Hello,

We sell automation parts online to machine builders and small workshops, and we want to add a double-acting tie-rod air cylinder, 50 mm bore by 50 mm stroke (+1/-0 mm). We expect to sell 50,000 a year. It sits in the middle of the market: price matters a lot, but a leaking cylinder that comes back costs us more than we earned on it.

At 0.5 MPa it must lift 57 kg running on the customer's own guide. With light loads it must reach 800 mm/s. It should slow itself at both ends, and the user must be able to adjust this from outside with a simple hand tool. At 0.5 MPa it should stop 9 kg from 800 mm/s, or the full 57 kg from 300 mm/s. Our switches clamp to the outside and must be able to sense the piston.

Supply is 0.15 to 1.0 MPa, filtered to 40 microns. Proof pressure is 1.5 MPa. Surroundings run from -20 to 70 °C.

It has to fit the accessories we already stock:
- feet and flanges with four M6 screws on a 47 mm square, usable at either end, and a 38 H11 locating bore at the rod end
- rod eyes and clevises with an M16 x 1.5 female thread
- R 1/4 taper fittings, with both ports on the same side

Please keep the body within 70 mm square, the packed cylinder within 230 mm long, and the mass under 1.3 kg.

It travels as a single parcel and gets dropped. Most returns in this category are for damaged rod threads, dirt in the ports, or a cylinder that slams when first connected. It should come out of the box clean, undamaged and ready to run.

Regards,
Purchasing, pneumatics range

---

**1. What the load and the air ask for**

- Push area is π/4 × 50² = 1,963 mm². That gives 982 N at 0.5 MPa and 1,963 N at 1.0 MPa.
- Lifting 57 kg takes 57 × 9.81 = 559 N, or 57% of the thrust. The rest covers friction, back pressure and acceleration.
- With a 20 mm rod the pull area is 1,649 mm²: 825 N at 0.5 MPa.
- The user's guide carries the load. For misalignment I allow a twentieth of the greatest thrust, 98 N, sideways at the rod tip.
- The stroke is drawn as 50.3 mm, so that a lot stays within +1/-0.

**2. One set of corner holes for clamping and mounting**

The M6 mounting square of 47 mm lies just outside the barrel, exactly where the tie rods want to be. Separate tie rods would have to move outward. Shifted 10 mm along the diagonal, a 10 mm nut reaches 23.5 + 7.1 + 5 = 35.6 mm from the axis, outside the 70 mm body limit.

So both share the holes. A sleeve nut, 10 mm across and 20 mm long, sits in each cap corner. The tie rod takes 7 mm of its thread from inside, and 9.5 mm stays free for the mounting screw.

- At 6 N m each nut pulls 6 / (0.2 × 0.006) = 5 kN. On its 44 mm² end face that is 113 MPa. At 70 °C it nears 150 MPa, against a yield of about 160 MPa: the seat must grow if tests show it settling.
- Proof pressure loads each rod with 1.5 × 1,963 / 4 = 736 N, well below the preload.
- A mounting screw at 5 N m pulls 4.2 kN the other way, so with equal friction the nut stays seated at room temperature. At -20 °C the tie rod keeps only about 3.7 kN, so the screw's limit has to be worked out for the cold.

The price is a torque limit for the user: 5 N m at most. Screws may also reach no more than 14 mm into the cap, where the tie rod begins.

**3. Stopping the load on trapped air**

A rubber bumper is simpler, but the user can't adjust it. I use air cushions. A 24 mm sleeve on each side of the piston enters a lip seal in the cap, and its full diameter seals for the last 18.4 mm. The trapped air leaves through a 1.5 mm hole, past a needle and through a 2 mm seat to the port.

The worst case asked for is 57 kg coming down at 300 mm/s with the rod pointing down. Kinetic energy is 2.6 J, gravity adds 10.3 J and the air 982 N × 18.4 mm = 18.1 J. Spread over 1,511 mm² × 18.4 mm, this needs a mean pressure of about 1.1 MPa. The peak is higher and has to be tested against the seals' 1.6 MPa.

On the return stroke, air must reach the piston quickly. A separate check valve would add a bore and a ball to each cap. Instead, the lip seal floats in its groove: cushion pressure shuts its flat back, and supply air lifts it onto six pads and passes round its rim.

**4. A needle that mustn't be blown out**

The brass needle has a cone of 10° half-angle and an M5 x 0.5 thread, so one turn changes the radial gap by 0.5 × tan 10° = 0.09 mm. It has eight turns, of which about the first four throttle. An O-ring seals it and holds the setting.

A pronged spring-steel ring lies above it. The needle leaves its thread 0.1 mm before it touches that ring, so a key can't force the ring out. The ring bears only air: 50 mm² × 1.0 MPa = 50 N. Its grip has to be tested.

**5. A piston that lands on its hub**

Piston and both sleeves in one piece would mean turning 1,511 mm² × 48 mm, about 200 g of aluminium, into chips. Three turned 6061-T6 pieces avoid that. An M10 bolt clamps them to the rod at 35 N m, or 17.5 kN, against a pull of 1.65 kN.

The piston is 23.7 mm wide. It carries a two-way seal, a split ferrite magnet and an acetal wear ring. Its solid 38 mm hub meets the cap, while the grooved rim stands back 0.5 mm and takes no blow. Four slots in the cap let air behind it.

**6. Rod, bush and seal**

The rod is ground and hard-chromed C45 bar, so only its ends are machined. Fully extended, the tip stands 109.3 mm from the bush's middle, and the guides are 51.5 mm apart. The 98 N then puts 306 N on the 20 x 15 mm bush, 1.0 MPa, and 208 N on the wear ring.

One polyurethane ring is both seal and wiper. The spanner flats lie on a length turned to 19 mm, below the lips' 19.2 mm, so assembly doesn't cut them.

**7. Caps and barrel**

Each cap is 62 mm square and 27.5 mm thick. The front locating boss is 37.8 mm across and 15 mm long; it also houses the rod seal and the first part of the bush, which saves length. Ports and needles share one side.

The barrel is 55 x 50 mm aluminium tube. It lets the magnet's field through to switches on the tie rods. Hoop stress at proof pressure is 1.5 × 50 / (2 × 2.5) = 15 MPa. Both mouths open to 52 mm for the piston seal, which is 51.5 mm across before it goes in.

**8. Arriving ready to run**

A soft cap covers the rod thread ahead of the nut, and peel-off film closes both ports. Needles leave the factory two turns open, so the cushions already throttle on the first stroke. They are weaker then, as the air ahead of the piston starts without pressure. Even with the needle shut, it can absorb only about 7 J of the 18 J that 0.5 MPa puts in, so an unthrottled first stroke slams. A bumper or a soft-start valve must be added.

**Making, at 50,000 a year**

- Caps: die-cast A380, with draft and cored pockets; seats turned, holes drilled and tapped, then painted with the seats masked.
- Barrel: drawn 6063-T6 tube, sawn, faced, chamfered, hard anodised.
- Tie rods: C45 wire at the thread's pitch diameter, so both threads are rolled.
- Sleeve nuts and rod nut: cold-formed C10C, tapped, nickel plated.
- Rod, piston, sleeves, needles: turned from bar; the rod's flats are milled and the needles' sockets broached.
- Needle retainers: stamped from strip.
- Wear ring and thread protector: injection moulded.
- Port covers: die-cut PET film.
- Bought: seals, O-rings, bush, magnet, M10 bolt, label.

**Assembly and service**

1. Press the bush into the front cap and snap in the rod seal.
2. Fit cushion seal, barrel O-ring, needle and retainer to each cap.
3. Fit the rings to the piston. Clamp sleeves and piston to the rod with thread lock.
4. Pass the greased rod through the front cap, then add barrel and rear cap.
5. Fit nuts and tie rods; tighten crosswise to 6 N m on a flat plate.
6. Stroke it, test for leaks and set the needles.
7. Add rod nut, protector, films and label.

Undoing four sleeve nuts opens the cylinder for new seals. There are no cables; the user's two air lines go to the ports.

**Check against the brief**

| Target | Verdict |
|---|---|
| Stroke 50 +1/-0 | met: 50.3 - 0.13 (tolerances) - 0.06 (clamping) = 50.1 mm at least |
| Lift 57 kg at 0.5 MPa | met on thrust, 559 N of 982 N pushing or 825 N pulling; friction to be tested |
| 800 mm/s | to be tested |
| Adjustable stop, 9 kg or 57 kg | adjustment met with a 2.5 mm hex key; energy to be tested |
| Switch sensing | to be tested with your switches |
| 0.15 MPa supply | 295 N of thrust; smooth running to be tested |
| 40 micron air | to be tested; the needle gap is about 0.18 mm as delivered, but only 0.04 mm at half a turn open, where dirt can lodge |
| 1.5 MPa proof | to be tested; barrel at 15 of 170 MPa yield, tie rods at 0.74 of at least 3.7 kN preload |
| -20 to 70 °C | to be tested |
| Accessories and fittings | met in size (47 mm square, 37.8 mm boss, M16 x 1.5), with mounting screws no more than 14 mm into the cap; ports are parallel Rp 1/4, which take R 1/4 |
| 70 mm square, 230 mm packed | 62 mm met; 205 mm unboxed leaves 25 mm for the box |
| Under 1.3 kg | met by estimate, 1.1 kg |
| Parcel drops, first stroke without a slam | drops to be tested, in a box still to be designed; slam not met until a bumper or soft-start valve is added, see section 8 |
| No leaks | to be tested, over the seals' life too |
| Price | not costed |

Weak spots:
- At 1.0 MPa supply the driving air alone takes most of the cushion's capacity, so heavy or fast loads there need an outside shock absorber.
- With the needle wide open, the piston strikes the cap hard, as there is no bumper; without one, the instructions must keep it below four turns.
- In the cold the aluminium stack shrinks more than the steel. The piston bolt keeps an estimated 11 kN at -20 °C, still to be tested.
- Mounting screws tightened beyond 5 N m, in the cold perhaps less, can lift a sleeve nut, so the limit must be in the instructions.

design.py (build123d, millimetres) builds the pieces and their assembly, and ends with product, the parts list, where each made piece names the folder of its shop programs. Its other words: bodies: what moves as one, the first standing still; joins: how the copies of a body hold; joints: a tree, each at 0 in the pose drawn; holds_by: the pair that keeps a setting, or hand, or load; loose: taken away before the rest moves; flexible: thin and springy; stops: copies that meet at the end of a range; order: each copy with the way it comes from, and how far; show: about six seconds of the product at work; stands: false if it is held, hung or bolted down; mounted: what a wall, door or bench holds; comes_out: pulls right out; carries: the load of its use; yearly: how many are made in a year; spec: the ratings, loads, sizes and flows of such a product; drives: what moves each axis; tools: tool points with their payload; tolerances: datums, sizes and fits that matter, by piece. Part 1 of 2:

FILE: design.py
"""Double-acting tie-rod air cylinder, 50 bore x 50 stroke, with adjustable cushions and a magnetic piston."""
import math

from build123d import *


# Main sizes
BORE = 50
STROKE = 50
STROKE_OVER = 0.3  # keeps every cylinder of a lot within this series' stroke, +1 / -0
BODY_L = 93 + STROKE
BARREL_OD = 55
BARREL_LEAD = 2.8  # opens the mouth to 52 for the piston seal, which is 51.5 across when stretched into its groove
LEAD_ANGLE = 20  # of most lead-ins for a seal

# Caps: the outer face is z = 0, the spigot points to +z, the ports face -y
CAP_W = 62
CAP_T = 27.5
CAP_CORNER_R = 2
CAP_BEVEL = 0.8
SIDE_DRAFT, POCKET_DRAFT = 0.7, 1.5
POCKET_W = 57.5
POCKET_CORNER_R = 2.5
POCKET_DEPTH = 23
POCKET_OVER_PORT = 8
POCKET_OVER_NEEDLE = 12.5
PORT_RIDGE_SUNK, PORT_RIDGE_TOP = 1, 2.5  # gable over the port, in the front face
PORT_RIDGE_FEET = (12, 3)  # its width at the rim and inside the hub
SAVER_W, SAVER_L, SAVER_OFFSET, SAVER_FROM_HUB, SAVER_OUT = 3.2, 10, 3, 2.5, 25  # a slot that cores out the metal between port and needle
CELL_CORNER_R = 1.6
CELL_FLOOR_R = 0.8
CORNER_BOSS_R = 7
RIBS = 8
RIB_W = 2
RIB_SUNK, RIB_CROWN = 3.5, 0.7
REAR_HUB_D = 34
REAR_HUB_EDGE = 1
OVAL_L, OVAL_W, OVAL_DEPTH = 28, 11, 2
FRONT_HUB_D = 40
BOSS_FIT_D, BOSS_L, BOSS_BEVEL = 38, 15, 1  # locating boss for the 38 H11 bore of this series' flange and foot
BOSS_PLAY = 0.2  # leaves it within 38 d11, bare or painted
SPIGOT_D, SPIGOT_L, SPIGOT_LEAD = 49.9, 7, 0.8
SPIGOT_GROOVE_D, SPIGOT_GROOVE_W, SPIGOT_GROOVE_AT = 47.8, 2.1, BARREL_LEAD + 0.5  # the O-ring lies beyond the barrel's lead-in
TROUGH_ID, TROUGH_OD, TROUGH_DEPTH, TROUGH_DRAFT = 36, 43.5, 8, 2  # cores out the spigot and gathers the cushion's air
AIR_SLOTS, AIR_SLOT_W, AIR_SLOT_DEPTH, AIR_SLOT_FLANK = 4, 6, 1, 30  # cast across the ring that stops the piston, to let the air behind it
CAVITY_D, CAVITY_EDGE = 24.8, 0.2  # bored close round the cushion sleeve, so that its shoulder backs the seal's lip
CAVITY_CAST_D = 24.2
GALLERY_D, GALLERY_AT, GALLERY_W = 26, 13, 8  # leads the port's air round the sleeve
REAR_WALL = 5
MOUTH_D, MOUTH_L = 28, 2  # lip that keeps the cushion seal in
CUSHION_GROOVE_D, CUSHION_GROOVE_W = 32, 5.2
SEAL_SEAT_D = 30
SEAL_SEAT_L = 7
SNAP_GROOVE_D, SNAP_GROOVE_W, SNAP_GROOVE_AT = 32.2, 2.5, 1.5
LAND_D, LAND_L = 20.6, 2.5  # shoulder between rod seal and bush; it stops the press
BUSH_OD, BUSH_L, BUSH_LEAD, BUSH_GRIP = 23, 15, 1, 0.05  # ISO 3547 wrapped bush, oversize for an H7 seat
BREAK, SMALL_BREAK = 0.5, 0.3  # usual chamfers

# Ports and cushion passages; depths count from the port face
PORT_AT, PORT_OFFSET = 17, 8
PORT_D, PORT_PITCH, PORT_THREAD_L = 13.157, 1.337, 11
PORT_TAP_L = 15  # the full thread and three pitches of the tap's lead
PORT_DRILL_D, PORT_DRILL_L = 11.5, 17
PORT_MOUTH_D = 14.5
PASSAGE_D, PASSAGE_L = 7, 26
NEEDLE_AT, NEEDLE_OFFSET = 19.5, 10
RECESS_D, RECESS_L = 11, 2.5
NEEDLE_BORE_D, NEEDLE_BORE_L, NEEDLE_BORE_LEAD = 8, 10.7, 30
NEEDLE_M, NEEDLE_PITCH, NEEDLE_TAP_L = 5, 0.5, 16.3
NEEDLE_DRILL_D, NEEDLE_DRILL_L = NEEDLE_M - NEEDLE_PITCH, 17.5
SEAT_D, SEAT_L = 2, 25
BLEED_D, BLEED_DEPTH = 1.5, 14.5  # from the spigot's trough to the room round the needle's cone
DRILL_POINT = 140

# Tie rods and sleeve nuts: four M6 on a 47 square at each end, this series' mounting pattern
TIE_SQUARE = 47
TIE_M, TIE_PITCH, TIE_WIRE_D = 6, 1, 5.3
TIE_THREAD_L, TIE_ENGAGED = 8, 7  # so short that neither nut can take the other's share
TIE_HOLE_D, TIE_MOUTH_D = 6.3, 7.1
NUT_SEAT_D, NUT_SEAT_EDGE = 10.3, 0.1
NUT_D, NUT_SUNK, NUT_BEVEL = 10, 1, 0.6
NUT_L, NUT_EDGE = 20, 0.1  # the inner end bears on the cap with all its face, 44 mm2
NUT_SOCKET_AF, NUT_SOCKET_L = 6.1, 3.5  # for a 6 mm ISO 2936 key; the mounting screw passes through it

# Piston rod, from its tip
ROD_D = 20
ROD_BAR_D = 19.97  # 20 f7: ground, hard-chromed and polished cylinder-rod bar
ROD_OUT = 57  # the tip lies inside the protector
ROD_M, ROD_PITCH, ROD_THREAD_L = 16, 1.5, 32  # M16 x 1.5 for rod eyes and clevises
ROD_TIP_BEVEL = 1.2
ROD_NECK_D, ROD_NECK_L = 13.8, 3
FLATS_AF, FLATS_L = 17, 7.5
FLATS_D = 19  # turned down, so that the flats pass inside the seal's lips; the lead-in lies behind them
ROD_SPIN = 15
STUB_D, STUB_PLAY, STUB_IN_PISTON, STUB_LEAD = 15, 0.03, 14, 1.5
STUB_BREAK = 0.4  # in the front sleeve, which bears on 117 mm2 of the rod's shoulder
BOLT_M, BOLT_PITCH, BOLT_L, BOLT_HEAD_D, BOLT_KEY = 10, 1.5, 40, 16, 8  # ISO 4762
BOLT_KEY_L, BOLT_BEVEL = 5.5, 0.8
BOLT_TAP_L, BOLT_DRILL_L = 22, 26
ROD_NUT_AF, ROD_NUT_T, ROD_NUT_BEVEL, ROD_NUT_GAP, ROD_NUT_SPIN = 22, 8, 30, 6, 5

# Piston, from its front face; each groove is (start, width, root diameter)
PISTON_D = 49.3
PISTON_HUB_D, RIM_RELIEF = 38, 0.5  # the solid hub meets the caps; the grooved rim stands back
SEAL_GROOVE = (3, 4.5, 41)
MAGNET_GROOVE = (9.5, 5, 40)
WEAR_GROOVE = (16, 5.5, 46)
STUB_RING_SEAT_D, STUB_RING_SEAT_L = 17.4, 2
SLEEVE_D, SLEEVE_L, SLEEVE_NOSE_D, SLEEVE_NOSE_L = 24, 24, 22, 2.5
PILOT_L = 6
BOLT_HOLE_D, BOLT_SEAT_D, BOLT_SEAT_L = 10.5, 17, 10.5
WEAR_RING_OD, WEAR_RING_PLAY, WEAR_RING_GAP, WEAR_RING_DRAFT = 49.85, 0.5, 2, 0.5
MAGNET_OD, MAGNET_PLAY, MAGNET_GAP = 49, 0.1, 0.5

# Seals, as sold
BARREL_RING, STUB_RING, NEEDLE_RING = (47, 1.5), (STUB_D, 1.5), (6, 1)  # bore and cord
LIP_GRIP = 0.4  # each lip stands this far into what it seals
LIP_T, LIP_RELIEF = 0.7, 0.3  # a lip's thickness at its tip, and the gap behind it
PISTON_SEAL_W, PISTON_SEAL_WAIST, PISTON_SEAL_BEAD, PISTON_SEAL_LAND = 3.6, 2.6, 1.1, 0.5
WIPER_OUT, WIPER_GROOVE_D, WIPER_GROOVE_W, WIPER_GROOVE_L = 1, 24, 0.8, 1.2
SEAL_BEAD, SEAL_BEAD_W, SEAL_BEAD_LAND, SEAL_PLAY = 1, 2.2, 0.7, 0.3
CUP_DEPTH, CUP_W, CUP_LIP = 2.7, 1.2, 1
CUSHION_SEAL_OD, CUSHION_SEAL_W, CUSHION_SEAL_BACK = 31, 4.1, 2
CUSHION_PADS, CUSHION_PAD_W, CUSHION_PAD_H, CUSHION_RIM = 6, 3, 0.5, 1.2

# Cushion needle, from the top of its collar inward
NEEDLE_TURNS, NEEDLE_OPEN = 8, 2  # its whole travel, of which the first half throttles, and its setting
NEEDLE_RUN_OUT = 0.1  # it leaves its thread this far before the retainer, so no key can jack that out
NEEDLE_HEAD_D, NEEDLE_HEAD_L = 5.2, 2.5
NEEDLE_KEY, NEEDLE_KEY_PLAY, NEEDLE_KEY_L, NEEDLE_PILOT_L = 2.5, 0.05, 2.5, 3
COLLAR_D, COLLAR_LAND, COLLAR_GROOVE_D, COLLAR_GROOVE_W = 7.9, 0.8, 6.5, 1.4
NEEDLE_NECK_D, NEEDLE_NECK_L = 4.2, 1.5
NEEDLE_L, NEEDLE_CONE = 13.8, 10
NEEDLE_EDGE = 0.2
RETAINER_ID, RETAINER_OD = 5.8, 9
PRONGS, PRONG_W, PRONG_ROOT_R, PRONG_SPIN = 4, 2.6, 0.3, 30
RETAINER_T, PRONG_GRIP = 0.4, 0.3
PRONG_LEAN, PRONG_BEND_AT, PRONG_BEND_R = 20, 4.55, 1.6

# Shipping covers and label
PROTECTOR_OD, PROTECTOR_L, PROTECTOR_WALL, PROTECTOR_EDGE, PROTECTOR_CROWN, PROTECTOR_DRAFT = 19, 23, 1.6, 2.5, 1, 0.7
COVER_D, COVER_TAB_D, COVER_TAB_AT, FILM_T = 20.5, 10, 10, 0.1
LABEL_L, LABEL_W, LABEL_AT, LABEL_SPIN = 40, 19, 74.5, 3

# Worked out from the sizes above
AXIS_Z = CAP_W / 2
PARTING = CAP_T - CAP_BEVEL
SPIGOT_END = CAP_T + SPIGOT_L
CAVITY_TOP = SPIGOT_END - MOUTH_L - CUSHION_GROOVE_W
BUSH_AT = SEAL_SEAT_L + LAND_L - BOSS_L
CAVITY_END = BUSH_AT + BUSH_L
BOSS_D = BOSS_FIT_D - BOSS_PLAY
BARREL_L = BODY_L - 2 * CAP_T
TRAVEL = STROKE + STROKE_OVER
PISTON_W = BARREL_L - 2 * SPIGOT_L - TRAVEL
PISTON_AT = SPIGOT_END + TRAVEL
ROD_SHOULDER = ROD_OUT + PISTON_AT - SLEEVE_L
ROD_L = ROD_SHOULDER + SLEEVE_L + STUB_IN_PISTON
NUT_SEAT_L = NUT_SUNK + NUT_L
TIE_L = BODY_L - 2 * (NUT_SEAT_L - TIE_ENGAGED)
COLLAR_L = 2 * COLLAR_LAND + COLLAR_GROOVE_W
POINT_SLOPE = 1 / math.tan(math.radians(DRILL_POINT / 2))
LEAD_SLOPE = math.tan(math.radians(LEAD_ANGLE))
FLATS_END = ROD_THREAD_L + FLATS_L
ROD_LEAD = (ROD_BAR_D - FLATS_D) / 2 / LEAD_SLOPE
NEEDLE_THREAD_END = NEEDLE_BORE_L - RECESS_L - NEEDLE_RUN_OUT
NEEDLE_SHUT = RECESS_L + NEEDLE_TURNS * NEEDLE_PITCH
NEEDLE_SET = NEEDLE_SHUT - NEEDLE_OPEN * NEEDLE_PITCH
SEAT_EDGE = NEEDLE_DRILL_L + (NEEDLE_DRILL_D - SEAT_D) / 2 * POINT_SLOPE
PRONG_KNEE = PRONG_BEND_AT + (PRONG_BEND_R + RETAINER_T) * math.sin(math.radians(PRONG_LEAN))
PRONG_TIP_L = ((RECESS_D + PRONG_GRIP) / 2 - PRONG_KNEE) / math.cos(math.radians(PRONG_LEAN))
TIE_POINTS = [(x * TIE_SQUARE / 2, y * TIE_SQUARE / 2) for x, y in ((1, 1), (-1, 1), (-1, -1), (1, -1))]
FRONT, REAR = -1, 1  # the side of a cap's x on which its port lies
ON_BASE = (Align.CENTER, Align.CENTER, Align.MIN)


def half_section(points):
    """The half section (radius, z) of a round piece."""
    with BuildSketch(Plane.XZ) as section:
        Polygon(*points, align=None)
    return section.sketch


def drilled(d, depth):
    """The foot of a drilled hole, from its full diameter to the point."""
    return [(d / 2, depth), (0, depth + d / 2 * POINT_SLOPE)]


def port_face(x, z):
    """A plane on a cap's port face whose normal points into the cap."""
    return Plane(origin=(x, -CAP_W / 2, z), x_dir=(1, 0, 0), z_dir=(0, 1, 0))


def stepped_hole(points):
    """A round hole (radius, depth) along +z."""
    with BuildPart() as hole:
        revolve(half_section([(0, 0), *points]), Axis.Z)
    return hole.part


def cap_outline(z, inset=0):
    """The rounded square of a cap at height z; the sides lean in from the die's parting."""
    inset += (PARTING - min(z, PARTING)) * math.tan(math.radians(SIDE_DRAFT))
    with BuildSketch(Plane.XY.offset(z)) as outline:
        RectangleRounded(CAP_W - 2 * inset, CAP_W - 2 * inset, CAP_CORNER_R - inset)
    return outline.sketch


def pocket_outline(z):
    """What the rim and the four corner bosses leave open at depth z."""
    inset = z * math.tan(math.radians(POCKET_DRAFT))
    boss_w = 2 * (CORNER_BOSS_R + inset)
    with BuildSketch(Plane.XY.offset(z)) as outline:
        Rectangle(POCKET_W - 2 * inset, POCKET_W - 2 * inset)
        with GridLocations(TIE_SQUARE + 2 * CORNER_BOSS_R, TIE_SQUARE + 2 * CORNER_BOSS_R, 2, 2):
            RectangleRounded(boss_w + 2 * CORNER_BOSS_R, boss_w + 2 * CORNER_BOSS_R, boss_w / 2, mode=Mode.SUBTRACT)
        on_rim = [v for v in outline.vertices() if max(abs(v.X), abs(v.Y)) > POCKET_W / 2 - inset - 0.01]
        fillet(on_rim, POCKET_CORNER_R - inset)
    return outline.sketch


def port_ridge():
    """The gable that stands over the front cap's port, from the rim to the hub."""
    top = PORT_RIDGE_TOP / 2
    with BuildPart() as ridge:
        for out, foot in zip((POCKET_W / 2 + BREAK, FRONT_HUB_D / 2 - PORT_OFFSET / 2), PORT_RIDGE_FEET):
            with BuildSketch(Plane.XZ.offset(out)) as gable:
                with Locations((FRONT * PORT_OFFSET, 0)):
                    Polygon((-top, PORT_RIDGE_SUNK), (top, PORT_RIDGE_SUNK), (foot / 2, POCKET_OVER_PORT + BREAK), (-foot / 2, POCKET_OVER_PORT + BREAK), align=None)
                fillet(gable.vertices().group_by(Axis.Y)[0], CELL_FLOOR_R)
        loft(ruled=True)
    return ridge.part


def cap_pockets(hub_d, hand):
    """The cored room in a cap's outer face: a ring round the hub, and eight deep cells between the ribs."""
    slope = math.tan(math.radians(POCKET_DRAFT))
    hub_r = hub_d / 2 + RIB_SUNK * slope
    with BuildSketch(Plane.XY.offset(RIB_SUNK)) as cells:
        add(pocket_outline(RIB_SUNK).moved(Pos(0, 0, -RIB_SUNK)))
        Circle(hub_r, mode=Mode.SUBTRACT)
        with PolarLocations(0, RIBS // 2, angular_range=180):
            Rectangle(2 * CAP_W, RIB_W, mode=Mode.SUBTRACT)
        ribs = [Vector(1, 0).rotate(Axis.Z, k * 360 / RIBS) for k in range(RIBS // 2)]
        beside_rib = [v for v in cells.vertices() if any(abs(Vector(v.X, v.Y).cross(rib).length - RIB_W / 2) < 0.001 for rib in ribs)]
        fillet(beside_rib, CELL_CORNER_R)
    ridge = port_ridge()
    with BuildPart() as room:
        extrude(pocket_outline(0), RIB_SUNK, dir=(0, 0, 1), taper=POCKET_DRAFT)
        Cone(hub_d / 2, hub_r, RIB_SUNK, align=ON_BASE, mode=Mode.SUBTRACT)
        for k in range(RIBS // 2):
            with BuildSketch(Plane.YZ.rotated((0, 0, k * 360 / RIBS))):  # the round crown of two opposite ribs
                with BuildLine():
                    ThreePointArc((-RIB_W / 2, RIB_SUNK), (0, RIB_SUNK - RIB_CROWN), (RIB_W / 2, RIB_SUNK))
                    Line((RIB_W / 2, RIB_SUNK), (-RIB_W / 2, RIB_SUNK))
                make_face()
            extrude(amount=CAP_W, both=True, mode=Mode.SUBTRACT)
        for face in cells.sketch.faces():
            middle = face.center()
            depth = POCKET_DEPTH
            if -middle.Y > abs(middle.X):
                depth = POCKET_OVER_PORT if middle.X * hand > 0 else POCKET_OVER_NEEDLE
            cell = extrude(face, depth - RIB_SUNK, dir=(0, 0, 1), taper=POCKET_DRAFT, mode=Mode.PRIVATE)
            add(cell.fillet(CELL_FLOOR_R, cell.faces().sort_by(Axis.Z)[-1].edges()))
        with BuildSketch(Plane.XY.offset(POCKET_OVER_NEEDLE - CELL_FLOOR_R)):
            near = hub_d / 2 + SAVER_FROM_HUB
            with Locations((-hand * SAVER_OFFSET, -(near + SAVER_OUT) / 2)):
                SlotCenterToCenter(SAVER_OUT - near, SAVER_W, rotation=90)
        extrude(amount=SAVER_L + CELL_FLOOR_R, taper=POCKET_DRAFT)
        if hand == FRONT:
            add(ridge, mode=Mode.SUBTRACT)
    return room.part


def cap_block(hand):
    """A cap's square block with its pockets, before any bore."""
    with BuildPart() as block:
        loft([cap_outline(0, CAP_BEVEL), cap_outline(CAP_BEVEL), cap_outline(PARTING), cap_outline(CAP_T, CAP_BEVEL)], ruled=True)
        add(cap_pockets(REAR_HUB_D if hand == REAR else FRONT_HUB_D, hand), mode=Mode.SUBTRACT)
    return block.part


def cavity_r(z):
    """The cast cushion cavity narrows toward its floor."""
    return CAVITY_CAST_D / 2 - (CAVITY_TOP - z) * math.tan(math.radians(POCKET_DRAFT))


def spigot_trough(top):
    """The cast ring groove in the spigot's face, open up to the height top."""
    floor, slope = SPIGOT_END - TROUGH_DEPTH, math.tan(math.radians(TROUGH_DRAFT))
    lean = lambda z: (SPIGOT_END - z) * slope
    with BuildPart() as trough:
        revolve(half_section([(TROUGH_ID / 2 + lean(top), top), (TROUGH_ID / 2 + lean(floor), floor),
                              (TROUGH_OD / 2 - lean(floor), floor), (TROUGH_OD / 2 - lean(top), top)]), Axis.Z)
        fillet(trough.edges().group_by(Axis.Z)[0], BREAK)
    return trough.part


def air_slots(top):
    """The cast slots from the cavity's mouth to the trough, open up to the height top."""
    floor = SPIGOT_END - AIR_SLOT_DEPTH
    half, flare = AIR_SLOT_W / 2, (top - floor) * math.tan(math.radians(AIR_SLOT_FLANK))
    with BuildPart() as slots:
        for k in range(AIR_SLOTS // 2):
            with BuildSketch(Plane.YZ.rotated((0, 0, k * 360 / AIR_SLOTS))):  # two opposite slots
                Polygon((-half, floor), (half, floor), (half + flare, top), (-half - flare, top), align=None)
            extrude(amount=(TROUGH_ID + TROUGH_OD) / 4, both=True)
    return slots.part


def cavity_foot():
    """What stays as cast of the rear cap's cavity, below the bore."""
    return [(0, REAR_WALL), (cavity_r(REAR_WALL) - CELL_FLOOR_R, REAR_WALL), (cavity_r(REAR_WALL + CELL_FLOOR_R), REAR_WALL + CELL_FLOOR_R),
            (cavity_r(CAVITY_END), CAVITY_END)]


def cap_with_airways(outside, hand):
    """What both caps share: spigot, cushion cavity, port, needle bore, bleed hole and tie-rod holes."""
    groove_z = CAP_T + SPIGOT_GROOVE_AT
    spigot = [(0, CAP_T), (SPIGOT_D / 2, CAP_T), (SPIGOT_D / 2, groove_z), (SPIGOT_GROOVE_D / 2, groove_z),
              (SPIGOT_GROOVE_D / 2, groove_z + SPIGOT_GROOVE_W), (SPIGOT_D / 2, groove_z + SPIGOT_GROOVE_W),
              (SPIGOT_D / 2, SPIGOT_END - SPIGOT_LEAD), (SPIGOT_D / 2 - SPIGOT_LEAD * LEAD_SLOPE, SPIGOT_END), (0, SPIGOT_END)]
    bore_r, gallery_end = CAVITY_D / 2, GALLERY_AT + GALLERY_W
    cavity = [*(cavity_foot() if hand == REAR else [(0, CAVITY_END)]), (bore_r, CAVITY_END), (bore_r, GALLERY_AT), (GALLERY_D / 2, GALLERY_AT),
              (GALLERY_D / 2, gallery_end), (bore_r, gallery_end), (bore_r, CAVITY_TOP - CAVITY_EDGE),
              (bore_r + CAVITY_EDGE, CAVITY_TOP), (CUSHION_GROOVE_D / 2, CAVITY_TOP), (CUSHION_GROOVE_D / 2, SPIGOT_END - MOUTH_L),
              (MOUTH_D / 2, SPIGOT_END - MOUTH_L), (MOUTH_D / 2, SPIGOT_END - BREAK), (MOUTH_D / 2 + BREAK, SPIGOT_END), (0, SPIGOT_END)]
    port = [(PORT_MOUTH_D / 2, 0), (PORT_D / 2, (PORT_MOUTH_D - PORT_D) / 2), (PORT_D / 2, PORT_TAP_L),
            (PORT_DRILL_D / 2, PORT_TAP_L), *drilled(PORT_DRILL_D, PORT_DRILL_L)]
    needle_bore = [(RECESS_D / 2 + BREAK, 0), (RECESS_D / 2, BREAK), (RECESS_D / 2, RECESS_L),
                   (NEEDLE_BORE_D / 2 + BREAK * math.tan(math.radians(NEEDLE_BORE_LEAD)), RECESS_L), (NEEDLE_BORE_D / 2, RECESS_L + BREAK),
                   (NEEDLE_BORE_D / 2, NEEDLE_BORE_L), (NEEDLE_M / 2, NEEDLE_BORE_L), (NEEDLE_M / 2, NEEDLE_TAP_L),
                   (NEEDLE_DRILL_D / 2, NEEDLE_TAP_L), (NEEDLE_DRILL_D / 2, NEEDLE_DRILL_L), (SEAT_D / 2, SEAT_EDGE), *drilled(SEAT_D, SEAT_L)]
    port_hole, needle_hole = stepped_hole(port), stepped_hole(needle_bore)
    passage = stepped_hole([(PASSAGE_D / 2, 0), *drilled(PASSAGE_D, PASSAGE_L)])
    bleed_hole = stepped_hole([(BLEED_D / 2, 0), *drilled(BLEED_D, SPIGOT_END - NEEDLE_AT)])
    tie_hole = stepped_hole([(NUT_SEAT_D / 2 + NUT_SEAT_EDGE, 0), (NUT_SEAT_D / 2, NUT_SEAT_EDGE), (NUT_SEAT_D / 2, NUT_SEAT_L), (TIE_HOLE_D / 2, NUT_SEAT_L),
                             (TIE_HOLE_D / 2, CAP_T - (TIE_MOUTH_D - TIE_HOLE_D) / 2), (TIE_MOUTH_D / 2, CAP_T), (0, CAP_T)])
    trough, slots = spigot_trough(SPIGOT_END), air_slots(SPIGOT_END)
    with BuildPart() as cap:
        add(outside)
        revolve(half_section(spigot), Axis.Z)
        add(trough, mode=Mode.SUBTRACT)
        add(slots, mode=Mode.SUBTRACT)
        revolve(half_section(cavity), Axis.Z, mode=Mode.SUBTRACT)
        with Locations(port_face(hand * PORT_OFFSET, PORT_AT)):
            add(port_hole, mode=Mode.SUBTRACT)
            add(passage, mode=Mode.SUBTRACT)
        with Locations(port_face(-hand * NEEDLE_OFFSET, NEEDLE_AT)):
            add(needle_hole, mode=Mode.SUBTRACT)
        with Locations(Location((-hand * NEEDLE_OFFSET, BLEED_DEPTH - CAP_W / 2, SPIGOT_END), (180, 0, 0))):
            add(bleed_hole, mode=Mode.SUBTRACT)
        with Locations(*TIE_POINTS):
            add(tie_hole, mode=Mode.SUBTRACT)
    return cap.part


def oval_recess():
    """The sunk oval in the rear pad."""
    with BuildPart() as recess:
        with BuildSketch():
            Ellipse(OVAL_L / 2, OVAL_W / 2)
        with BuildSketch(Plane.XY.offset(OVAL_DEPTH)):
            Ellipse(OVAL_L / 2 - OVAL_DEPTH * LEAD_SLOPE, OVAL_W / 2 - OVAL_DEPTH * LEAD_SLOPE)
        loft()
        fillet(recess.faces().sort_by(Axis.Z)[-1].edges(), CELL_FLOOR_R)
    return recess.part


def rear_cap_outside():
    block, oval = cap_block(REAR), oval_recess()
    with BuildPart() as cap:
        add(block)
        pad_edge = [e for e in cap.edges().filter_by(GeomType.CIRCLE) if abs(e.radius - REAR_HUB_D / 2) < 0.01 and e.arc_center.length < 0.01]
        fillet(pad_edge, REAR_HUB_EDGE)
        add(oval, mode=Mode.SUBTRACT)
    return cap.part


def make_rear_cap():
    return cap_with_airways(rear_cap_outside(), REAR)


def make_front_cap():
    snap_z, seat_z = SNAP_GROOVE_AT - BOSS_L, SEAL_SEAT_L - BOSS_L
    boss = [(0, 0), (BOSS_D / 2, 0), (BOSS_D / 2, BOSS_BEVEL - BOSS_L), (BOSS_D / 2 - BOSS_BEVEL, -BOSS_L), (0, -BOSS_L)]
    rod_bore = [(0, -BOSS_L), (SEAL_SEAT_D / 2 + BREAK, -BOSS_L), (SEAL_SEAT_D / 2, BREAK - BOSS_L), (SEAL_SEAT_D / 2, snap_z),
                (SNAP_GROOVE_D / 2, snap_z), (SNAP_GROOVE_D / 2, snap_z + SNAP_GROOVE_W), (SEAL_SEAT_D / 2, snap_z + SNAP_GROOVE_W),
                (SEAL_SEAT_D / 2, seat_z), (LAND_D / 2, seat_z), (LAND_D / 2, BUSH_AT), (BUSH_OD / 2, BUSH_AT),
                (BUSH_OD / 2, CAVITY_END - BUSH_LEAD), (BUSH_OD / 2 + BUSH_LEAD * LEAD_SLOPE, CAVITY_END), (0, CAVITY_END)]
    shared = cap_with_airways(cap_block(FRONT), FRONT)
    with BuildPart() as cap:
        add(shared)
        revolve(half_section(boss), Axis.Z)
        revolve(half_section(rod_bore), Axis.Z, mode=Mode.SUBTRACT)
    return cap.part


def make_barrel():
    with BuildPart() as barrel:
        with BuildSketch():
            Circle(BARREL_OD / 2)
            Circle(BORE / 2, mode=Mode.SUBTRACT)
        extrude(amount=BARREL_L)
        bore = barrel.faces().filter_by(GeomType.CYLINDER).sort_by(SortBy.AREA)[0]
        chamfer(bore.edges().filter_by(GeomType.CIRCLE), BARREL_LEAD, BARREL_LEAD * LEAD_SLOPE, reference=bore)
    return barrel.part


def make_tie_rod():
    with BuildPart() as rod:
        Cylinder(TIE_WIRE_D / 2, TIE_L, align=ON_BASE)
        with Locations((0, 0, 0), (0, 0, TIE_L - TIE_THREAD_L)):
            Cylinder(TIE_M / 2, TIE_THREAD_L, align=ON_BASE)
        ends = rod.edges().filter_by(GeomType.CIRCLE).group_by(Axis.Z)
        chamfer(ends[0] + ends[-1], BREAK)
    return rod.part


def make_sleeve_nut():
    with BuildPart() as nut:
        Cylinder(NUT_D / 2, NUT_L, align=ON_BASE)
        chamfer(nut.edges().sort_by(Axis.Z)[0], NUT_BEVEL)
        chamfer(nut.edges().sort_by(Axis.Z)[-1], NUT_EDGE)
        with Locations((0, 0, NUT_L)):
            CounterSinkHole(TIE_M / 2, TIE_HOLE_D / 2, NUT_L, 90)
        with BuildSketch():
            RegularPolygon(NUT_SOCKET_AF / 2, 6, major_radius=False)
        extrude(amount=NUT_SOCKET_L, mode=Mode.SUBTRACT)
    return nut.part


def make_piston_rod():
    r, stub_r, neck_z = ROD_BAR_D / 2, (STUB_D - STUB_PLAY) / 2, ROD_THREAD_L - ROD_NECK_L
    outline = [(0, 0), (ROD_M / 2 - ROD_TIP_BEVEL, 0), (ROD_M / 2, ROD_TIP_BEVEL), (ROD_M / 2, neck_z), (ROD_NECK_D / 2, neck_z),
               (ROD_NECK_D / 2, ROD_THREAD_L), (FLATS_D / 2 - SMALL_BREAK, ROD_THREAD_L), (FLATS_D / 2, ROD_THREAD_L + SMALL_BREAK),
               (FLATS_D / 2, FLATS_END), (r, FLATS_END + ROD_LEAD), (r, ROD_SHOULDER), (stub_r, ROD_SHOULDER),
               (stub_r, ROD_L - STUB_LEAD), (stub_r - STUB_LEAD * LEAD_SLOPE, ROD_L), (0, ROD_L)]
    core_d = BOLT_M - BOLT_PITCH
    bolt_hole = stepped_hole([(BOLT_M / 2 + BREAK, 0), (BOLT_M / 2, BREAK), (BOLT_M / 2, BOLT_TAP_L), (core_d / 2, BOLT_TAP_L), *drilled(core_d, BOLT_DRILL_L)])
    with BuildPart() as rod:
        revolve(half_section(outline), Axis.Z)
        with Locations(Location((0, 0, ROD_L), (180, 0, 0))):
            add(bolt_hole, mode=Mode.SUBTRACT)
        with BuildSketch(Plane.XY.offset(ROD_THREAD_L)):  # spanner flats
            Rectangle(2 * ROD_D, 2 * ROD_D)
            Rectangle(2 * ROD_D, FLATS_AF, mode=Mode.SUBTRACT)
        extrude(amount=FLATS_L, mode=Mode.SUBTRACT)
    return rod.part


def make_rod_nut():
    land_r, bevel = ROD_NUT_AF / 2 - BREAK, math.tan(math.radians(ROD_NUT_BEVEL))
    with BuildPart() as nut:
        with BuildSketch():
            RegularPolygon(ROD_NUT_AF / 2, 6, major_radius=False)
        extrude(amount=ROD_NUT_T)
        crown = [(ROD_M / 2 + BREAK, 0), (land_r, 0), (land_r + ROD_NUT_T / 2 / bevel, ROD_NUT_T / 2), (land_r, ROD_NUT_T),
                 (ROD_M / 2 + BREAK, ROD_NUT_T), (ROD_M / 2, ROD_NUT_T - BREAK), (ROD_M / 2, BREAK)]
        revolve(half_section(crown), Axis.Z, mode=Mode.INTERSECT)
    return nut.part


def make_piston():
    r, w, hole_r, hub_r = PISTON_D / 2, PISTON_W, STUB_D / 2, PISTON_HUB_D / 2
    face = [(hub_r, 0), (hub_r + RIM_RELIEF, RIM_RELIEF), (r - BREAK, RIM_RELIEF), (r, RIM_RELIEF + BREAK)]
    outline = [(STUB_RING_SEAT_D / 2, 0), *face, *[(x, w - z) for x, z in reversed(face)], (hole_r + BREAK, w),
               (hole_r, w - BREAK), (hole_r, STUB_RING_SEAT_L), (STUB_RING_SEAT_D / 2, STUB_RING_SEAT_L)]
    with BuildPart() as piston:
        revolve(half_section(outline), Axis.Z)
        for start, width, root_d in (SEAL_GROOVE, MAGNET_GROOVE, WEAR_GROOVE):
            with BuildSketch(Plane.XY.offset(start)):
                Circle(BORE / 2)
                Circle(root_d / 2, mode=Mode.SUBTRACT)
            extrude(amount=width, mode=Mode.SUBTRACT)
    return piston.part


def sleeve_outside():
    """A cushion sleeve from its seat on the piston, z = 0, to its tapered nose."""
    return [(SLEEVE_D / 2, 0), (SLEEVE_D / 2, SLEEVE_L - SLEEVE_NOSE_L), (SLEEVE_NOSE_D / 2, SLEEVE_L)]


def make_front_cushion_sleeve():
    r = STUB_D / 2
    with BuildPart() as sleeve:
        revolve(half_section([*sleeve_outside(), (r + STUB_BREAK, SLEEVE_L), (r, SLEEVE_L - STUB_BREAK), (r, 0)]), Axis.Z)
    return sleeve.part


def make_rear_cushion_sleeve():
    pilot_r, seat_z = (STUB_D - STUB_PLAY) / 2, SLEEVE_L - BOLT_SEAT_L
    inside = [(BOLT_SEAT_D / 2, SLEEVE_L), (BOLT_SEAT_D / 2, seat_z), (BOLT_HOLE_D / 2, seat_z), (BOLT_HOLE_D / 2, -PILOT_L)]
    pilot = [(pilot_r - BREAK, -PILOT_L), (pilot_r, BREAK - PILOT_L), (pilot_r, 0)]
    with BuildPart() as sleeve:
        revolve(half_section([*sleeve_outside(), *inside, *pilot]), Axis.Z)
    return sleeve.part


def make_piston_bolt():
    with BuildPart() as bolt:
        Cylinder(BOLT_HEAD_D / 2, BOLT_M, align=ON_BASE)
        chamfer(bolt.edges().sort_by(Axis.Z)[-1], BOLT_BEVEL)
        Cylinder(BOLT_M / 2, BOLT_L, align=(Align.CENTER, Align.CENTER, Align.MAX))
        chamfer(bolt.edges().sort_by(Axis.Z)[0], BOLT_BEVEL)
        with BuildSketch(Plane.XY.offset(BOLT_M)):
            RegularPolygon(BOLT_KEY / 2, 6, major_radius=False)
        extrude(amount=-BOLT_KEY_L, mode=Mode.SUBTRACT)
    return bolt.part


def make_piston_seal():
    """A waisted ring with a round bead inside and outside: it seals both ways."""
    inner, outer = SEAL_GROOVE[2] / 2 - LIP_GRIP, BORE / 2 + LIP_GRIP
    half, waist, middle = PISTON_SEAL_W / 2, PISTON_SEAL_WAIST / 2, (inner + outer) / 2
    first, last = inner + PISTON_SEAL_BEAD, outer - PISTON_SEAL_BEAD
    with BuildPart() as seal:
        with BuildSketch(Plane.XZ):
            with BuildLine():
                ThreePointArc((first, half), (inner, 0), (first, -half))
                ThreePointArc((last, half), (outer, 0), (last, -half))
                for side in (1, -1):
                    Polyline((first, side * half), (first + PISTON_SEAL_LAND, side * half), (middle, side * waist),
                             (last - PISTON_SEAL_LAND, side * half), (last, side * half))
            make_face()
        revolve(axis=Axis.Z)
    return seal.part


def make_rod_seal():
    """Wiper and U-cup in one; z = 0 is the boss's face, and the cup opens to +z."""
    rod, seat, foot = ROD_D / 2, SEAL_SEAT_D / 2, SEAL_SEAT_L - SEAL_PLAY
    middle, cup, groove = (rod + seat) / 2, foot - CUP_DEPTH, WIPER_GROOVE_D / 2
    wiper = [(rod + LIP_RELIEF, WIPER_GROOVE_L), (rod - LIP_GRIP, -WIPER_OUT), (rod - LIP_GRIP + LIP_T, -WIPER_OUT),
             (groove - WIPER_GROOVE_W / 2, WIPER_GROOVE_L), (groove + WIPER_GROOVE_W / 2, WIPER_GROOVE_L), (groove + WIPER_GROOVE_W, 0), (seat, 0)]
    bead = [(seat, SNAP_GROOVE_AT), (seat + SEAL_BEAD, SNAP_GROOVE_AT), (seat + SEAL_BEAD, SNAP_GROOVE_AT + SEAL_BEAD_LAND),
            (seat, SNAP_GROOVE_AT + SEAL_BEAD_W)]
    lips = [(seat + LIP_GRIP, foot - LIP_T), (seat, foot), (seat - CUP_LIP, foot), (middle + CUP_W / 2, cup), (middle - CUP_W / 2, cup),
            (rod + CUP_LIP, foot - LIP_RELIEF), (rod, foot - LIP_RELIEF), (rod - LIP_GRIP, foot - LIP_RELIEF - LIP_T), (rod + LIP_RELIEF, cup)]
    with BuildPart() as seal:
        revolve(half_section([*wiper, *bead, *lips]), Axis.Z)
    return seal.part


def make_cushion_seal():
    """Its flat back, z = 0, shuts the cavity while cushioning; supply air lifts it onto its pads and passes round its rim."""
    sleeve, rim, w, back = SLEEVE_D / 2, CUSHION_SEAL_OD / 2, CUSHION_SEAL_W, CUSHION_SEAL_BACK
    section = [(sleeve + LIP_RELIEF, 0), (rim, 0), (rim, w), (rim - CUSHION_RIM, w), (rim - CUSHION_RIM - LIP_RELIEF, back), (sleeve + CUSHION_RIM, back),
               (sleeve + LIP_T, w + LIP_RELIEF), (sleeve, w + LIP_RELIEF), (sleeve - LIP_GRIP, w)]
    with BuildPart() as seal:
        revolve(half_section(section), Axis.Z)
        with BuildSketch(Plane.XY.offset(w)):
            Circle(rim)
            Circle(rim - CUSHION_RIM, mode=Mode.SUBTRACT)
            with PolarLocations(rim, CUSHION_PADS):
                Rectangle(4 * CUSHION_RIM, CUSHION_PAD_W, mode=Mode.INTERSECT)
        extrude(amount=CUSHION_PAD_H)
    return seal.part


def make_wear_ring():
    width, root_r = WEAR_GROOVE[1] - WEAR_RING_PLAY, WEAR_GROOVE[2] / 2
    lean = width * math.tan(math.radians(WEAR_RING_DRAFT))
    with BuildPart() as ring:
        revolve(half_section([(root_r + lean, 0), (WEAR_RING_OD / 2, 0), (WEAR_RING_OD / 2 - lean, width), (root_r, width)]), Axis.Z)
        Box(BORE, WEAR_RING_GAP, width, align=(Align.MAX, Align.CENTER, Align.MIN), mode=Mode.SUBTRACT)  # the split
    return ring.part


def make_magnet_ring():
    with BuildPart() as ring:
        with BuildSketch():
            Circle(MAGNET_OD / 2)
            Circle(MAGNET_GROOVE[2] / 2, mode=Mode.SUBTRACT)
            Rectangle(BORE, MAGNET_GAP, align=(Align.MAX, Align.CENTER), mode=Mode.SUBTRACT)
        extrude(amount=MAGNET_GROOVE[1] - MAGNET_PLAY)
    return ring.part


def make_rod_bush():
    """Without its butt joint, which the press fit shuts"""
    with BuildPart() as bush:
        Cylinder((BUSH_OD + BUSH_GRIP) / 2, BUSH_L, align=ON_BASE)
        chamfer(bush.edges().filter_by(GeomType.CIRCLE), BUSH_LEAD, BUSH_LEAD * LEAD_SLOPE, reference=bush.faces().filter_by(GeomType.CYLINDER)[0])
        Cylinder(ROD_D / 2, BUSH_L, align=ON_BASE, mode=Mode.SUBTRACT)
        chamfer(bush.edges().filter_by(GeomType.CIRCLE).group_by(SortBy.RADIUS)[0], SMALL_BREAK)
    return bush.part


def o_ring(bore, cord):
    with BuildPart() as ring:
        Torus((bore + cord) / 2, cord / 2)
    return ring.part


def make_barrel_o_ring():
    return o_ring(*BARREL_RING)


def make_piston_o_ring():
    return o_ring(*STUB_RING)


def make_needle_o_ring():
    return o_ring(*NEEDLE_RING)


def needle_cone_r(z):
    """The cone fills its seat when the needle is screwed home."""
    return SEAT_D / 2 + (SEAT_EDGE - NEEDLE_SHUT - z) * math.tan(math.radians(NEEDLE_CONE))


def make_cushion_needle():
    head, collar, edge, neck_end = NEEDLE_HEAD_D / 2, COLLAR_D / 2, NEEDLE_EDGE, COLLAR_L + NEEDLE_NECK_L
    outline = [(0, -NEEDLE_HEAD_L), (head - edge, -NEEDLE_HEAD_L), (head, edge - NEEDLE_HEAD_L), (head, 0), (collar, 0),
               (collar, COLLAR_LAND), (COLLAR_GROOVE_D / 2, COLLAR_LAND), (COLLAR_GROOVE_D / 2, COLLAR_L - COLLAR_LAND),
               (collar, COLLAR_L - COLLAR_LAND), (collar, COLLAR_L - edge), (collar - edge, COLLAR_L), (NEEDLE_NECK_D / 2, COLLAR_L),
               (NEEDLE_NECK_D / 2, neck_end), (NEEDLE_M / 2, neck_end), (NEEDLE_M / 2, NEEDLE_THREAD_END - SMALL_BREAK),
               (NEEDLE_M / 2 - SMALL_BREAK, NEEDLE_THREAD_END), (needle_cone_r(NEEDLE_THREAD_END), NEEDLE_THREAD_END),
               (needle_cone_r(NEEDLE_L), NEEDLE_L), (0, NEEDLE_L)]
    pilot = stepped_hole([(NEEDLE_KEY / 2, 0), *drilled(NEEDLE_KEY, NEEDLE_PILOT_L)])
    with BuildPart() as needle:
        revolve(half_section(outline), Axis.Z)
        with Locations((0, 0, -NEEDLE_HEAD_L)):
            add(pilot, mode=Mode.SUBTRACT)
        with BuildSketch(Plane.XY.offset(-NEEDLE_HEAD_L)):  # socket for a 2.5 mm ISO 2936 key
            RegularPolygon((NEEDLE_KEY + NEEDLE_KEY_PLAY) / 2, 6, major_radius=False)
        extrude(amount=NEEDLE_KEY_L, mode=Mode.SUBTRACT)
    return needle.part


def make_needle_retainer():
    """A push-in ring: its prongs lean toward the mouth and wedge in the recess, and the needle's collar stops against its underside, z = 0."""
    bend = Axis((PRONG_BEND_AT, 0, RETAINER_T + PRONG_BEND_R), (0, -1, 0))
    with BuildPart() as prong:
        with BuildSketch(Plane.YZ.offset(PRONG_BEND_AT)):
            Rectangle(PRONG_W, RETAINER_T, align=(Align.CENTER, Align.MIN))
        revolve(axis=bend, revolution_arc=PRONG_LEAN)
        with BuildSketch(Plane(Pos(bend.position) * Rot(0, -PRONG_LEAN, 0) * Pos(0, 0, -RETAINER_T - PRONG_BEND_R))):
            with Locations((PRONG_TIP_L - RECESS_D / 2, 0)):
                Circle(RECESS_D / 2)
            Rectangle(RECESS_D, PRONG_W, align=(Align.MIN, Align.CENTER), mode=Mode.INTERSECT)
        extrude(amount=RETAINER_T)
    with BuildPart() as retainer:
        with BuildSketch() as ring:
            Circle(RETAINER_OD / 2)
            with PolarLocations(0, PRONGS):
                Rectangle(PRONG_BEND_AT, PRONG_W, align=(Align.MIN, Align.CENTER))
            roots = [v for v in ring.vertices() if abs(math.hypot(v.X, v.Y) - RETAINER_OD / 2) < 0.001]
            fillet(roots, PRONG_ROOT_R)
            Circle(RETAINER_ID / 2, mode=Mode.SUBTRACT)
        extrude(amount=RETAINER_T)
        with PolarLocations(0, PRONGS):
            add(prong.part)
    return retainer.part


def protector_form(inset):
    """The protector's outside, or with an inset its hollow; the mouth is z = 0."""
    r, rim = PROTECTOR_OD / 2 - inset, PROTECTOR_L - PROTECTOR_CROWN - inset
    top_r = r - rim * math.tan(math.radians(PROTECTOR_DRAFT))
    with BuildPart() as form:
        with BuildSketch(Plane.XZ) as section:
            with BuildLine():
                Polyline((0, PROTECTOR_L - inset), (0, 0), (r, 0), (top_r, rim))
                TangentArc((0, PROTECTOR_L - inset), (top_r, rim), tangent=(1, 0))
            make_face()
            fillet(section.vertices().sort_by(Axis.X)[-2], PROTECTOR_EDGE - inset)
        revolve(axis=Axis.Z)
    return form.part


def make_thread_protector():
    outside, hollow = protector_form(0), protector_form(PROTECTOR_WALL)
    with BuildPart() as protector:
        add(outside)
        add(hollow, mode=Mode.SUBTRACT)
    return protector.part


def make_port_cover():
    with BuildPart() as cover:
        with BuildSketch():
            Circle(COVER_D / 2)
            with Locations((0, -COVER_TAB_AT)):  # pull tab
                Circle(COVER_TAB_D / 2)
        extrude(amount=FILM_T)
    return cover.part


def make_label():
    """Blank film, as it lies on the barrel about -y."""
    wrap = math.degrees(LABEL_W / (BARREL_OD / 2))
    with BuildPart() as label:
        with BuildSketch(Plane.XZ.rotated((0, 0, -90 - wrap / 2))):
            with Locations((BARREL_OD / 2, 0)):
                Rectangle(FILM_T, LABEL_L, align=(Align.MIN, Align.CENTER))
        revolve(axis=Axis.Z, revolution_arc=wrap)
    return label.part


def rearward(x, spin=0):
    """On the cylinder's axis at x, the piece's z toward the rear cap."""
    return Pos(x, 0, AXIS_Z) * Rot(-spin, 0, 0) * Rot(0, 90, 0)


def forward(x):
    """On the cylinder's axis at x, the piece's z toward the rod's tip."""
    return Pos(x, 0, AXIS_Z) * Rot(0, -90, 0)


def in_needle_bore(x, depth):
    return Pos(x, depth - CAP_W / 2, AXIS_Z - NEEDLE_OFFSET) * Rot(-90, 0, 0)


def on_port(x, hand):
    """On the drafted port face of a cap, over the port."""
    sunk = (PARTING - PORT_AT) * math.tan(math.radians(SIDE_DRAFT))
    return Pos(x, sunk - CAP_W / 2, AXIS_Z + PORT_OFFSET) * Rot(0, 0, hand * SIDE_DRAFT) * Rot(90, 0, 0)

NEEDLE_X = (NEEDLE_AT, BODY_L - NEEDLE_AT)
PORT_X = (PORT_AT, BODY_L - PORT_AT)
ROD_NUT_AT = ROD_THREAD_L - ROD_OUT - ROD_NUT_GAP - ROD_NUT_T
REAR_SLEEVE_AT = PISTON_AT + PISTON_W

if __name__ == "__main__":
    caps = (rearward(0), forward(BODY_L))
    tie_rod, sleeve_nut, cushion_seal = make_tie_rod(), make_sleeve_nut(), make_cushion_seal()
    needle, retainer, port_cover = make_cushion_needle(), make_needle_retainer(), make_port_cover()
    barrel_o_ring, needle_o_ring = make_barrel_o_ring(), make_needle_o_ring()
    assembly = Compound(children=[
        caps[0] * make_front_cap(),  # Front cap-1
        caps[1] * make_rear_cap(),  # Rear cap-1
        rearward(CAP_T) * make_barrel(),  # Barrel-1
        *[rearward(NUT_SEAT_L - TIE_ENGAGED) * Pos(x, y) * tie_rod for x, y in TIE_POINTS],  # Tie rod
        *[rearward(NUT_SUNK) * Pos(x, y) * sleeve_nut for x, y in TIE_POINTS],  # Sleeve nut
        *[forward(BODY_L - NUT_SUNK) * Pos(-x, y) * sleeve_nut for x, y in TIE_POINTS],  # Sleeve nut
        rearward(BUSH_AT) * make_rod_bush(),  # Rod bush-1
        rearward(-BOSS_L) * make_rod_seal(),  # Rod seal-1
        *[cap * Pos(0, 0, CAVITY_TOP) * cushion_seal for cap in caps],  # Cushion seal
        *[cap * Pos(0, 0, CAP_T + SPIGOT_GROOVE_AT + SPIGOT_GROOVE_W / 2) * barrel_o_ring for cap in caps],  # Barrel O-ring
        *[in_needle_bore(x, NEEDLE_SET) * needle for x in NEEDLE_X],  # Cushion needle
        *[in_needle_bore(x, NEEDLE_SET + COLLAR_L / 2) * needle_o_ring for x in NEEDLE_X],  # Needle O-ring
        *[in_needle_bore(x, RECESS_L) * Rot(0, 0, PRONG_SPIN) * Rot(180, 0, 0) * retainer for x in NEEDLE_X],  # Needle retainer
        rearward(-ROD_OUT, ROD_SPIN) * make_piston_rod(),  # Piston rod-1
        rearward(PISTON_AT) * make_piston(),  # Piston-1
        forward(PISTON_AT) * make_front_cushion_sleeve(),  # Front cushion sleeve-1
        rearward(REAR_SLEEVE_AT) * make_rear_cushion_sleeve(),  # Rear cushion sleeve-1
        rearward(REAR_SLEEVE_AT + SLEEVE_L - BOLT_SEAT_L) * make_piston_bolt(),  # Piston bolt with thread lock-1
        rearward(PISTON_AT + STUB_RING_SEAT_L / 2) * make_piston_o_ring(),  # Piston O-ring-1
        rearward(PISTON_AT + SEAL_GROOVE[0] + SEAL_GROOVE[1] / 2) * make_piston_seal(),  # Piston seal-1
        rearward(PISTON_AT + MAGNET_GROOVE[0] + MAGNET_PLAY / 2) * make_magnet_ring(),  # Magnet ring-1
        rearward(PISTON_AT + WEAR_GROOVE[0] + WEAR_RING_PLAY) * make_wear_ring(),  # Wear ring-1
        rearward(ROD_NUT_AT, ROD_NUT_SPIN) * make_rod_nut(),  # Rod nut-1
        forward(ROD_NUT_AT) * make_thread_protector(),  # Thread protector-1
        *[on_port(x, hand) * port_cover for x, hand in zip(PORT_X, (FRONT, REAR))],  # Port cover
        rearward(LABEL_AT, LABEL_SPIN) * make_label(),  # Label-1
    ])

PUSH_AREA, PULL_AREA = math.pi / 4 * BORE ** 2, math.pi / 4 * (BORE ** 2 - ROD_D ** 2)
WORKING_MPA, MOST_MPA, PROOF_MPA = 0.5, 1.0, 1.5
CUSHION_L = 20  # in round figures, from the sleeve's entry into its seal to the end of the stroke
USEFUL_PUSH = 560  # N at the working pressure and moderate speed
TO_TIP, TO_REAR, TO_PORTS = [-1, 0, 0], [1, 0, 0], [0, -1, 0]
ROD_TIP = [-ROD_OUT, 0, AXIS_Z]
ENDS = (("front", 1), ("rear", 2))
NEEDLE_RANGE = [-360 * NEEDLE_OPEN, 360 * (NEEDLE_TURNS - NEEDLE_OPEN)]
GENERAL = "ISO 2768-mK"


def thread(male, d, pitch, start, end):
    return {"male": male, "d": d, "pitch": pitch, "from": list(start), "to": list(end)}


def cap_threads(hand):
    port, needle, face = hand * PORT_OFFSET, -hand * NEEDLE_OFFSET, -CAP_W / 2
    return [thread(False, PORT_D, PORT_PITCH, (port, face, PORT_AT), (port, face + PORT_TAP_L, PORT_AT)),
            thread(False, NEEDLE_M, NEEDLE_PITCH, (needle, face + NEEDLE_BORE_L, NEEDLE_AT), (needle, face + NEEDLE_TAP_L, NEEDLE_AT))]


def fit(z, d, size):
    return {"at": [d / 2, 0, z], "size": size}


def cap_tolerances(hand, *own):
    """From the barrel's seat and the spigot."""
    stop = (MOUTH_D + TROUGH_ID) / 4 * math.sqrt(0.5)
    needle = [{"at": [-hand * NEEDLE_OFFSET, depth - CAP_W / 2, NEEDLE_AT], "d": d, "size": "H8"}
              for depth, d in ((RECESS_L / 2, RECESS_D), ((RECESS_L + NEEDLE_BORE_L) / 2, NEEDLE_BORE_D))]
    return {"general": GENERAL, "datums": [[BARREL_OD / 2 - 1, 0, CAP_T], [SPIGOT_D / 2, 0, CAP_T + SPIGOT_GROOVE_AT / 2]],
            "features": [fit(CAP_T + SPIGOT_GROOVE_AT / 2, SPIGOT_D, "h8"), fit(CAP_T + SPIGOT_GROOVE_AT + SPIGOT_GROOVE_W / 2, SPIGOT_GROOVE_D, "h9"),
                         {"at": [stop, stop, SPIGOT_END], "place": 0.05}, {**fit(CAVITY_TOP - 1, CAVITY_D, "H9"), "position": 0.05}, *needle, *own]}


def air_ways(k, end, far, home):
    """far and home are the strokes with the piston away from this cap and against it."""
    in_cap = lambda z: BODY_L - z if k else z
    air = {"of": "air", "bar": 10 * MOST_MPA}
    port = [PORT_X[k], PORT_THREAD_L / 2 - CAP_W / 2, AXIS_Z + PORT_OFFSET]
    trough = [in_cap(SPIGOT_END - TROUGH_DEPTH / 2), 0, AXIS_Z + (TROUGH_ID + TROUGH_OD) / 4]
    return [{**air, "in": port, "out": trough, "open": {"stroke": far}, "bore": 3},
            {**air, "in": trough, "out": port, "open": {"stroke": home, f"{end} cushion": NEEDLE_RANGE[1]},
             "shut": {"stroke": home, f"{end} cushion": NEEDLE_RANGE[0]}}]


def cap_steps(n, cap, inward):
    """Seals and needle go into a cap before it meets the barrel."""
    return [{"put": [f"Cushion seal-{n}"], "from": inward, "travel": 15},  # folded in, pads toward the piston
            {"put": [f"Barrel O-ring-{n}"], "from": inward, "travel": 10},
            {"group": f"{cap} needle", "steps": [{"put": [f"Cushion needle-{n}"]}, {"put": [f"Needle O-ring-{n}"], "from": TO_PORTS, "travel": 10}]},
            {"put": [f"@{cap} needle"], "from": TO_PORTS, "travel": 25},
            {"put": [f"Needle retainer-{n}"], "from": TO_PORTS, "travel": 10}]


product = {
    "name": "Double-acting tie-rod air cylinder, 50 bore x 50 stroke",
    "yearly": 50000,
    "pieces": {
        "Front cap": {"folder": "front_cap", "material": "aluminium A380", "finish": "#2c2d31 paint", "threads": cap_threads(FRONT)},
        "Rear cap": {"folder": "rear_cap", "material": "aluminium A380", "finish": "#2c2d31 paint", "threads": cap_threads(REAR)},
        "Barrel": {"folder": "barrel", "material": "aluminium 6063-T6", "finish": "anodised aluminium"},
        "Tie rod": {"folder": "tie_rod", "material": "steel C45", "finish": "nickel",
                    "threads": [thread(True, TIE_M, TIE_PITCH, (0, 0, z), (0, 0, z + TIE_THREAD_L)) for z in (0, TIE_L - TIE_THREAD_L)]},
        "Sleeve nut": {"folder": "sleeve_nut", "material": "cold-heading steel C10C", "finish": "nickel",
                       "threads": [thread(False, TIE_M, TIE_PITCH, (0, 0, NUT_SOCKET_L), (0, 0, NUT_L))]},
        # The chrome comes with the bar; the turned ends are bare and oiled.
        "Piston rod": {"folder": "piston_rod", "material": "steel C45", "finish": "chrome",
                       "threads": [thread(True, ROD_M, ROD_PITCH, (0, 0, 0), (0, 0, ROD_THREAD_L - ROD_NECK_L)),
                                   thread(False, BOLT_M, BOLT_PITCH, (0, 0, ROD_L), (0, 0, ROD_L - BOLT_TAP_L))]},
        "Rod nut": {"folder": "rod_nut", "material": "cold-heading steel C10C", "finish": "nickel",
                    "threads": [thread(False, ROD_M, ROD_PITCH, (0, 0, 0), (0, 0, ROD_NUT_T))]},
        "Piston": {"folder": "piston", "material": "aluminium 6061-T6", "finish": "aluminium"},
        "Front cushion sleeve": {"folder": "front_cushion_sleeve", "material": "aluminium 6061-T6", "finish": "aluminium"},
        "Rear cushion sleeve": {"folder": "rear_cushion_sleeve", "material": "aluminium 6061-T6", "finish": "aluminium"},
        "Cushion needle": {"folder": "cushion_needle", "material": "brass C360", "finish": "brass",
                           "threads": [thread(True, NEEDLE_M, NEEDLE_PITCH, (0, 0, COLLAR_L + NEEDLE_NECK_L), (0, 0, NEEDLE_THREAD_END))]},
        "Needle retainer": {"folder": "needle_retainer", "material": "spring steel", "finish": "blackened steel", "flexible": True},
        "Wear ring": {"folder": "wear_ring", "material": "acetal (POM)", "finish": "white plastic"},
        "Thread protector": {"folder": "thread_protector", "material": "TPE", "finish": "#5b96dc plastic"},
        "Port cover": {"folder": "port_cover", "material": "PET", "finish": "clear", "flexible": True},
        # Pneumatic seals from a seal maker's range, named by rod or bore, groove diameter and width
        "Rod seal": {"bought": f"pneumatic rod seal with wiper {ROD_D} x {SEAL_SEAT_D} x {SEAL_SEAT_L - SEAL_PLAY + WIPER_OUT:g}, polyurethane 90 Shore A, 16 bar",
                     "material": "TPU", "finish": "#1f9468 plastic", "grams": 2.7},
        "Piston seal": {"bought": f"double-acting pneumatic piston seal {BORE} x {SEAL_GROOVE[2]} x {PISTON_SEAL_W}, NBR 70 Shore A, 16 bar",
                        "material": "rubber NBR", "finish": "black rubber", "grams": 2.8},
        "Cushion seal": {"bought": f"floating pneumatic cushion seal {SLEEVE_D} x {CUSHION_GROOVE_D} x {CUSHION_SEAL_W + CUSHION_PAD_H:g}, polyurethane 90 Shore A, 16 bar",
                         "material": "TPU", "finish": "#d8cfa8 plastic", "grams": 1.3},
        "Rod bush": {"bought": "wrapped composite bush 20 x 23 x 15", "material": "mild steel strip with sintered bronze and PTFE lining",
                     "finish": "bronze", "grams": 11.4},
        "Magnet ring": {"bought": "flexible split ring magnet 49 x 40 x 4.9, rubber-bonded ferrite, magnetised along",
                        "material": "rubber NBR filled with ferrite", "finish": "#4a3328 rubber", "grams": 11},
        "Piston bolt with thread lock": {"bought": f"ISO4762 M{BOLT_M}x{BOLT_L}", "finish": "blackened steel"},
        "Barrel O-ring": {"bought": "ORING {}x{}".format(*BARREL_RING), "material": "rubber NBR"},
        "Piston O-ring": {"bought": "ORING {}x{}".format(*STUB_RING), "material": "rubber NBR"},
        "Needle O-ring": {"bought": "ORING {}x{}".format(*NEEDLE_RING), "material": "rubber NBR"},
        "Label": {"bought": f"self-adhesive film label {LABEL_L} x {LABEL_W}", "material": "PET", "finish": "white plastic", "grams": 0.1, "flexible": True},
    },
    "bodies": {
        "body": ["Front cap-1", "Rear cap-1", "Barrel-1"],
        "rod": ["Piston rod-1", "Piston-1", "Front cushion sleeve-1", "Rear cushion sleeve-1", "Piston bolt with thread lock-1",
                "Piston O-ring-1", "Magnet ring-1", "Wear ring-1"],
        "piston seal": ["Piston seal-1"],  # the bore keeps it from turning when the rod is spun
        "rod nut": ["Rod nut-1"],
        **{f"{end} needle": [f"Cushion needle-{n}", f"Needle O-ring-{n}"] for end, n in ENDS},
        "protector": ["Thread protector-1"],
    },
    "joins": [
        ["Rod bush-1", "Front cap-1", "press"],
        ["Rod seal-1", "Front cap-1", "snap"],
        *[[f"Needle retainer-{n}", f"{end.title()} cap-1", "press"] for end, n in ENDS],  # pushed in; its prongs bite and wedge
        ["Wear ring-1", "Piston-1", "snap"],  # split, and sprung into its groove
        ["Piston bolt with thread lock-1", "Piston rod-1", "glue"],  # anaerobic thread lock
        ["Label-1", "Barrel-1", "glue"],
        *[[f"Port cover-{n}", f"{end.title()} cap-1", "glue"] for end, n in ENDS],  # self-adhesive; peeled off before the fittings go in
    ],
    "joints": [
        {"name": "stroke", "type": "slide", "on": "body", "moves": "piston seal", "at": [0, 0, AXIS_Z], "axis": TO_TIP, "range": [0, TRAVEL]},
        {"name": "rod spin", "type": "hinge", "on": "piston seal", "moves": "rod", "at": [PISTON_AT, 0, AXIS_Z], "axis": TO_TIP,
         "holds_by": ["Piston seal-1", "Piston-1"]},
        *[{"name": f"{end} cushion", "type": "screw", "on": "body", "moves": f"{end} needle", "at": [x, -CAP_W / 2, AXIS_Z - NEEDLE_OFFSET],
           "axis": TO_PORTS, "pitch": NEEDLE_PITCH, "range": NEEDLE_RANGE,
           "holds_by": [f"Needle O-ring-{n}", f"{end.title()} cap-1"]} for (end, n), x in zip(ENDS, NEEDLE_X)],
        # The jam nut runs on the rod's thread, to lock the user's clevis or rod eye.
        {"name": "jam nut", "type": "screw", "on": "rod", "moves": "rod nut", "at": ROD_TIP, "axis": TO_TIP, "pitch": ROD_PITCH,
         "range": [-360 * ROD_NUT_GAP / ROD_PITCH, 360 * (ROD_THREAD_L - ROD_NUT_GAP) / ROD_PITCH], "comes_out": True},
        {"name": "protector off", "type": "slide", "on": "rod", "moves": "protector", "at": ROD_TIP, "axis": TO_TIP, "range": [0, 30], "loose": True},
    ],
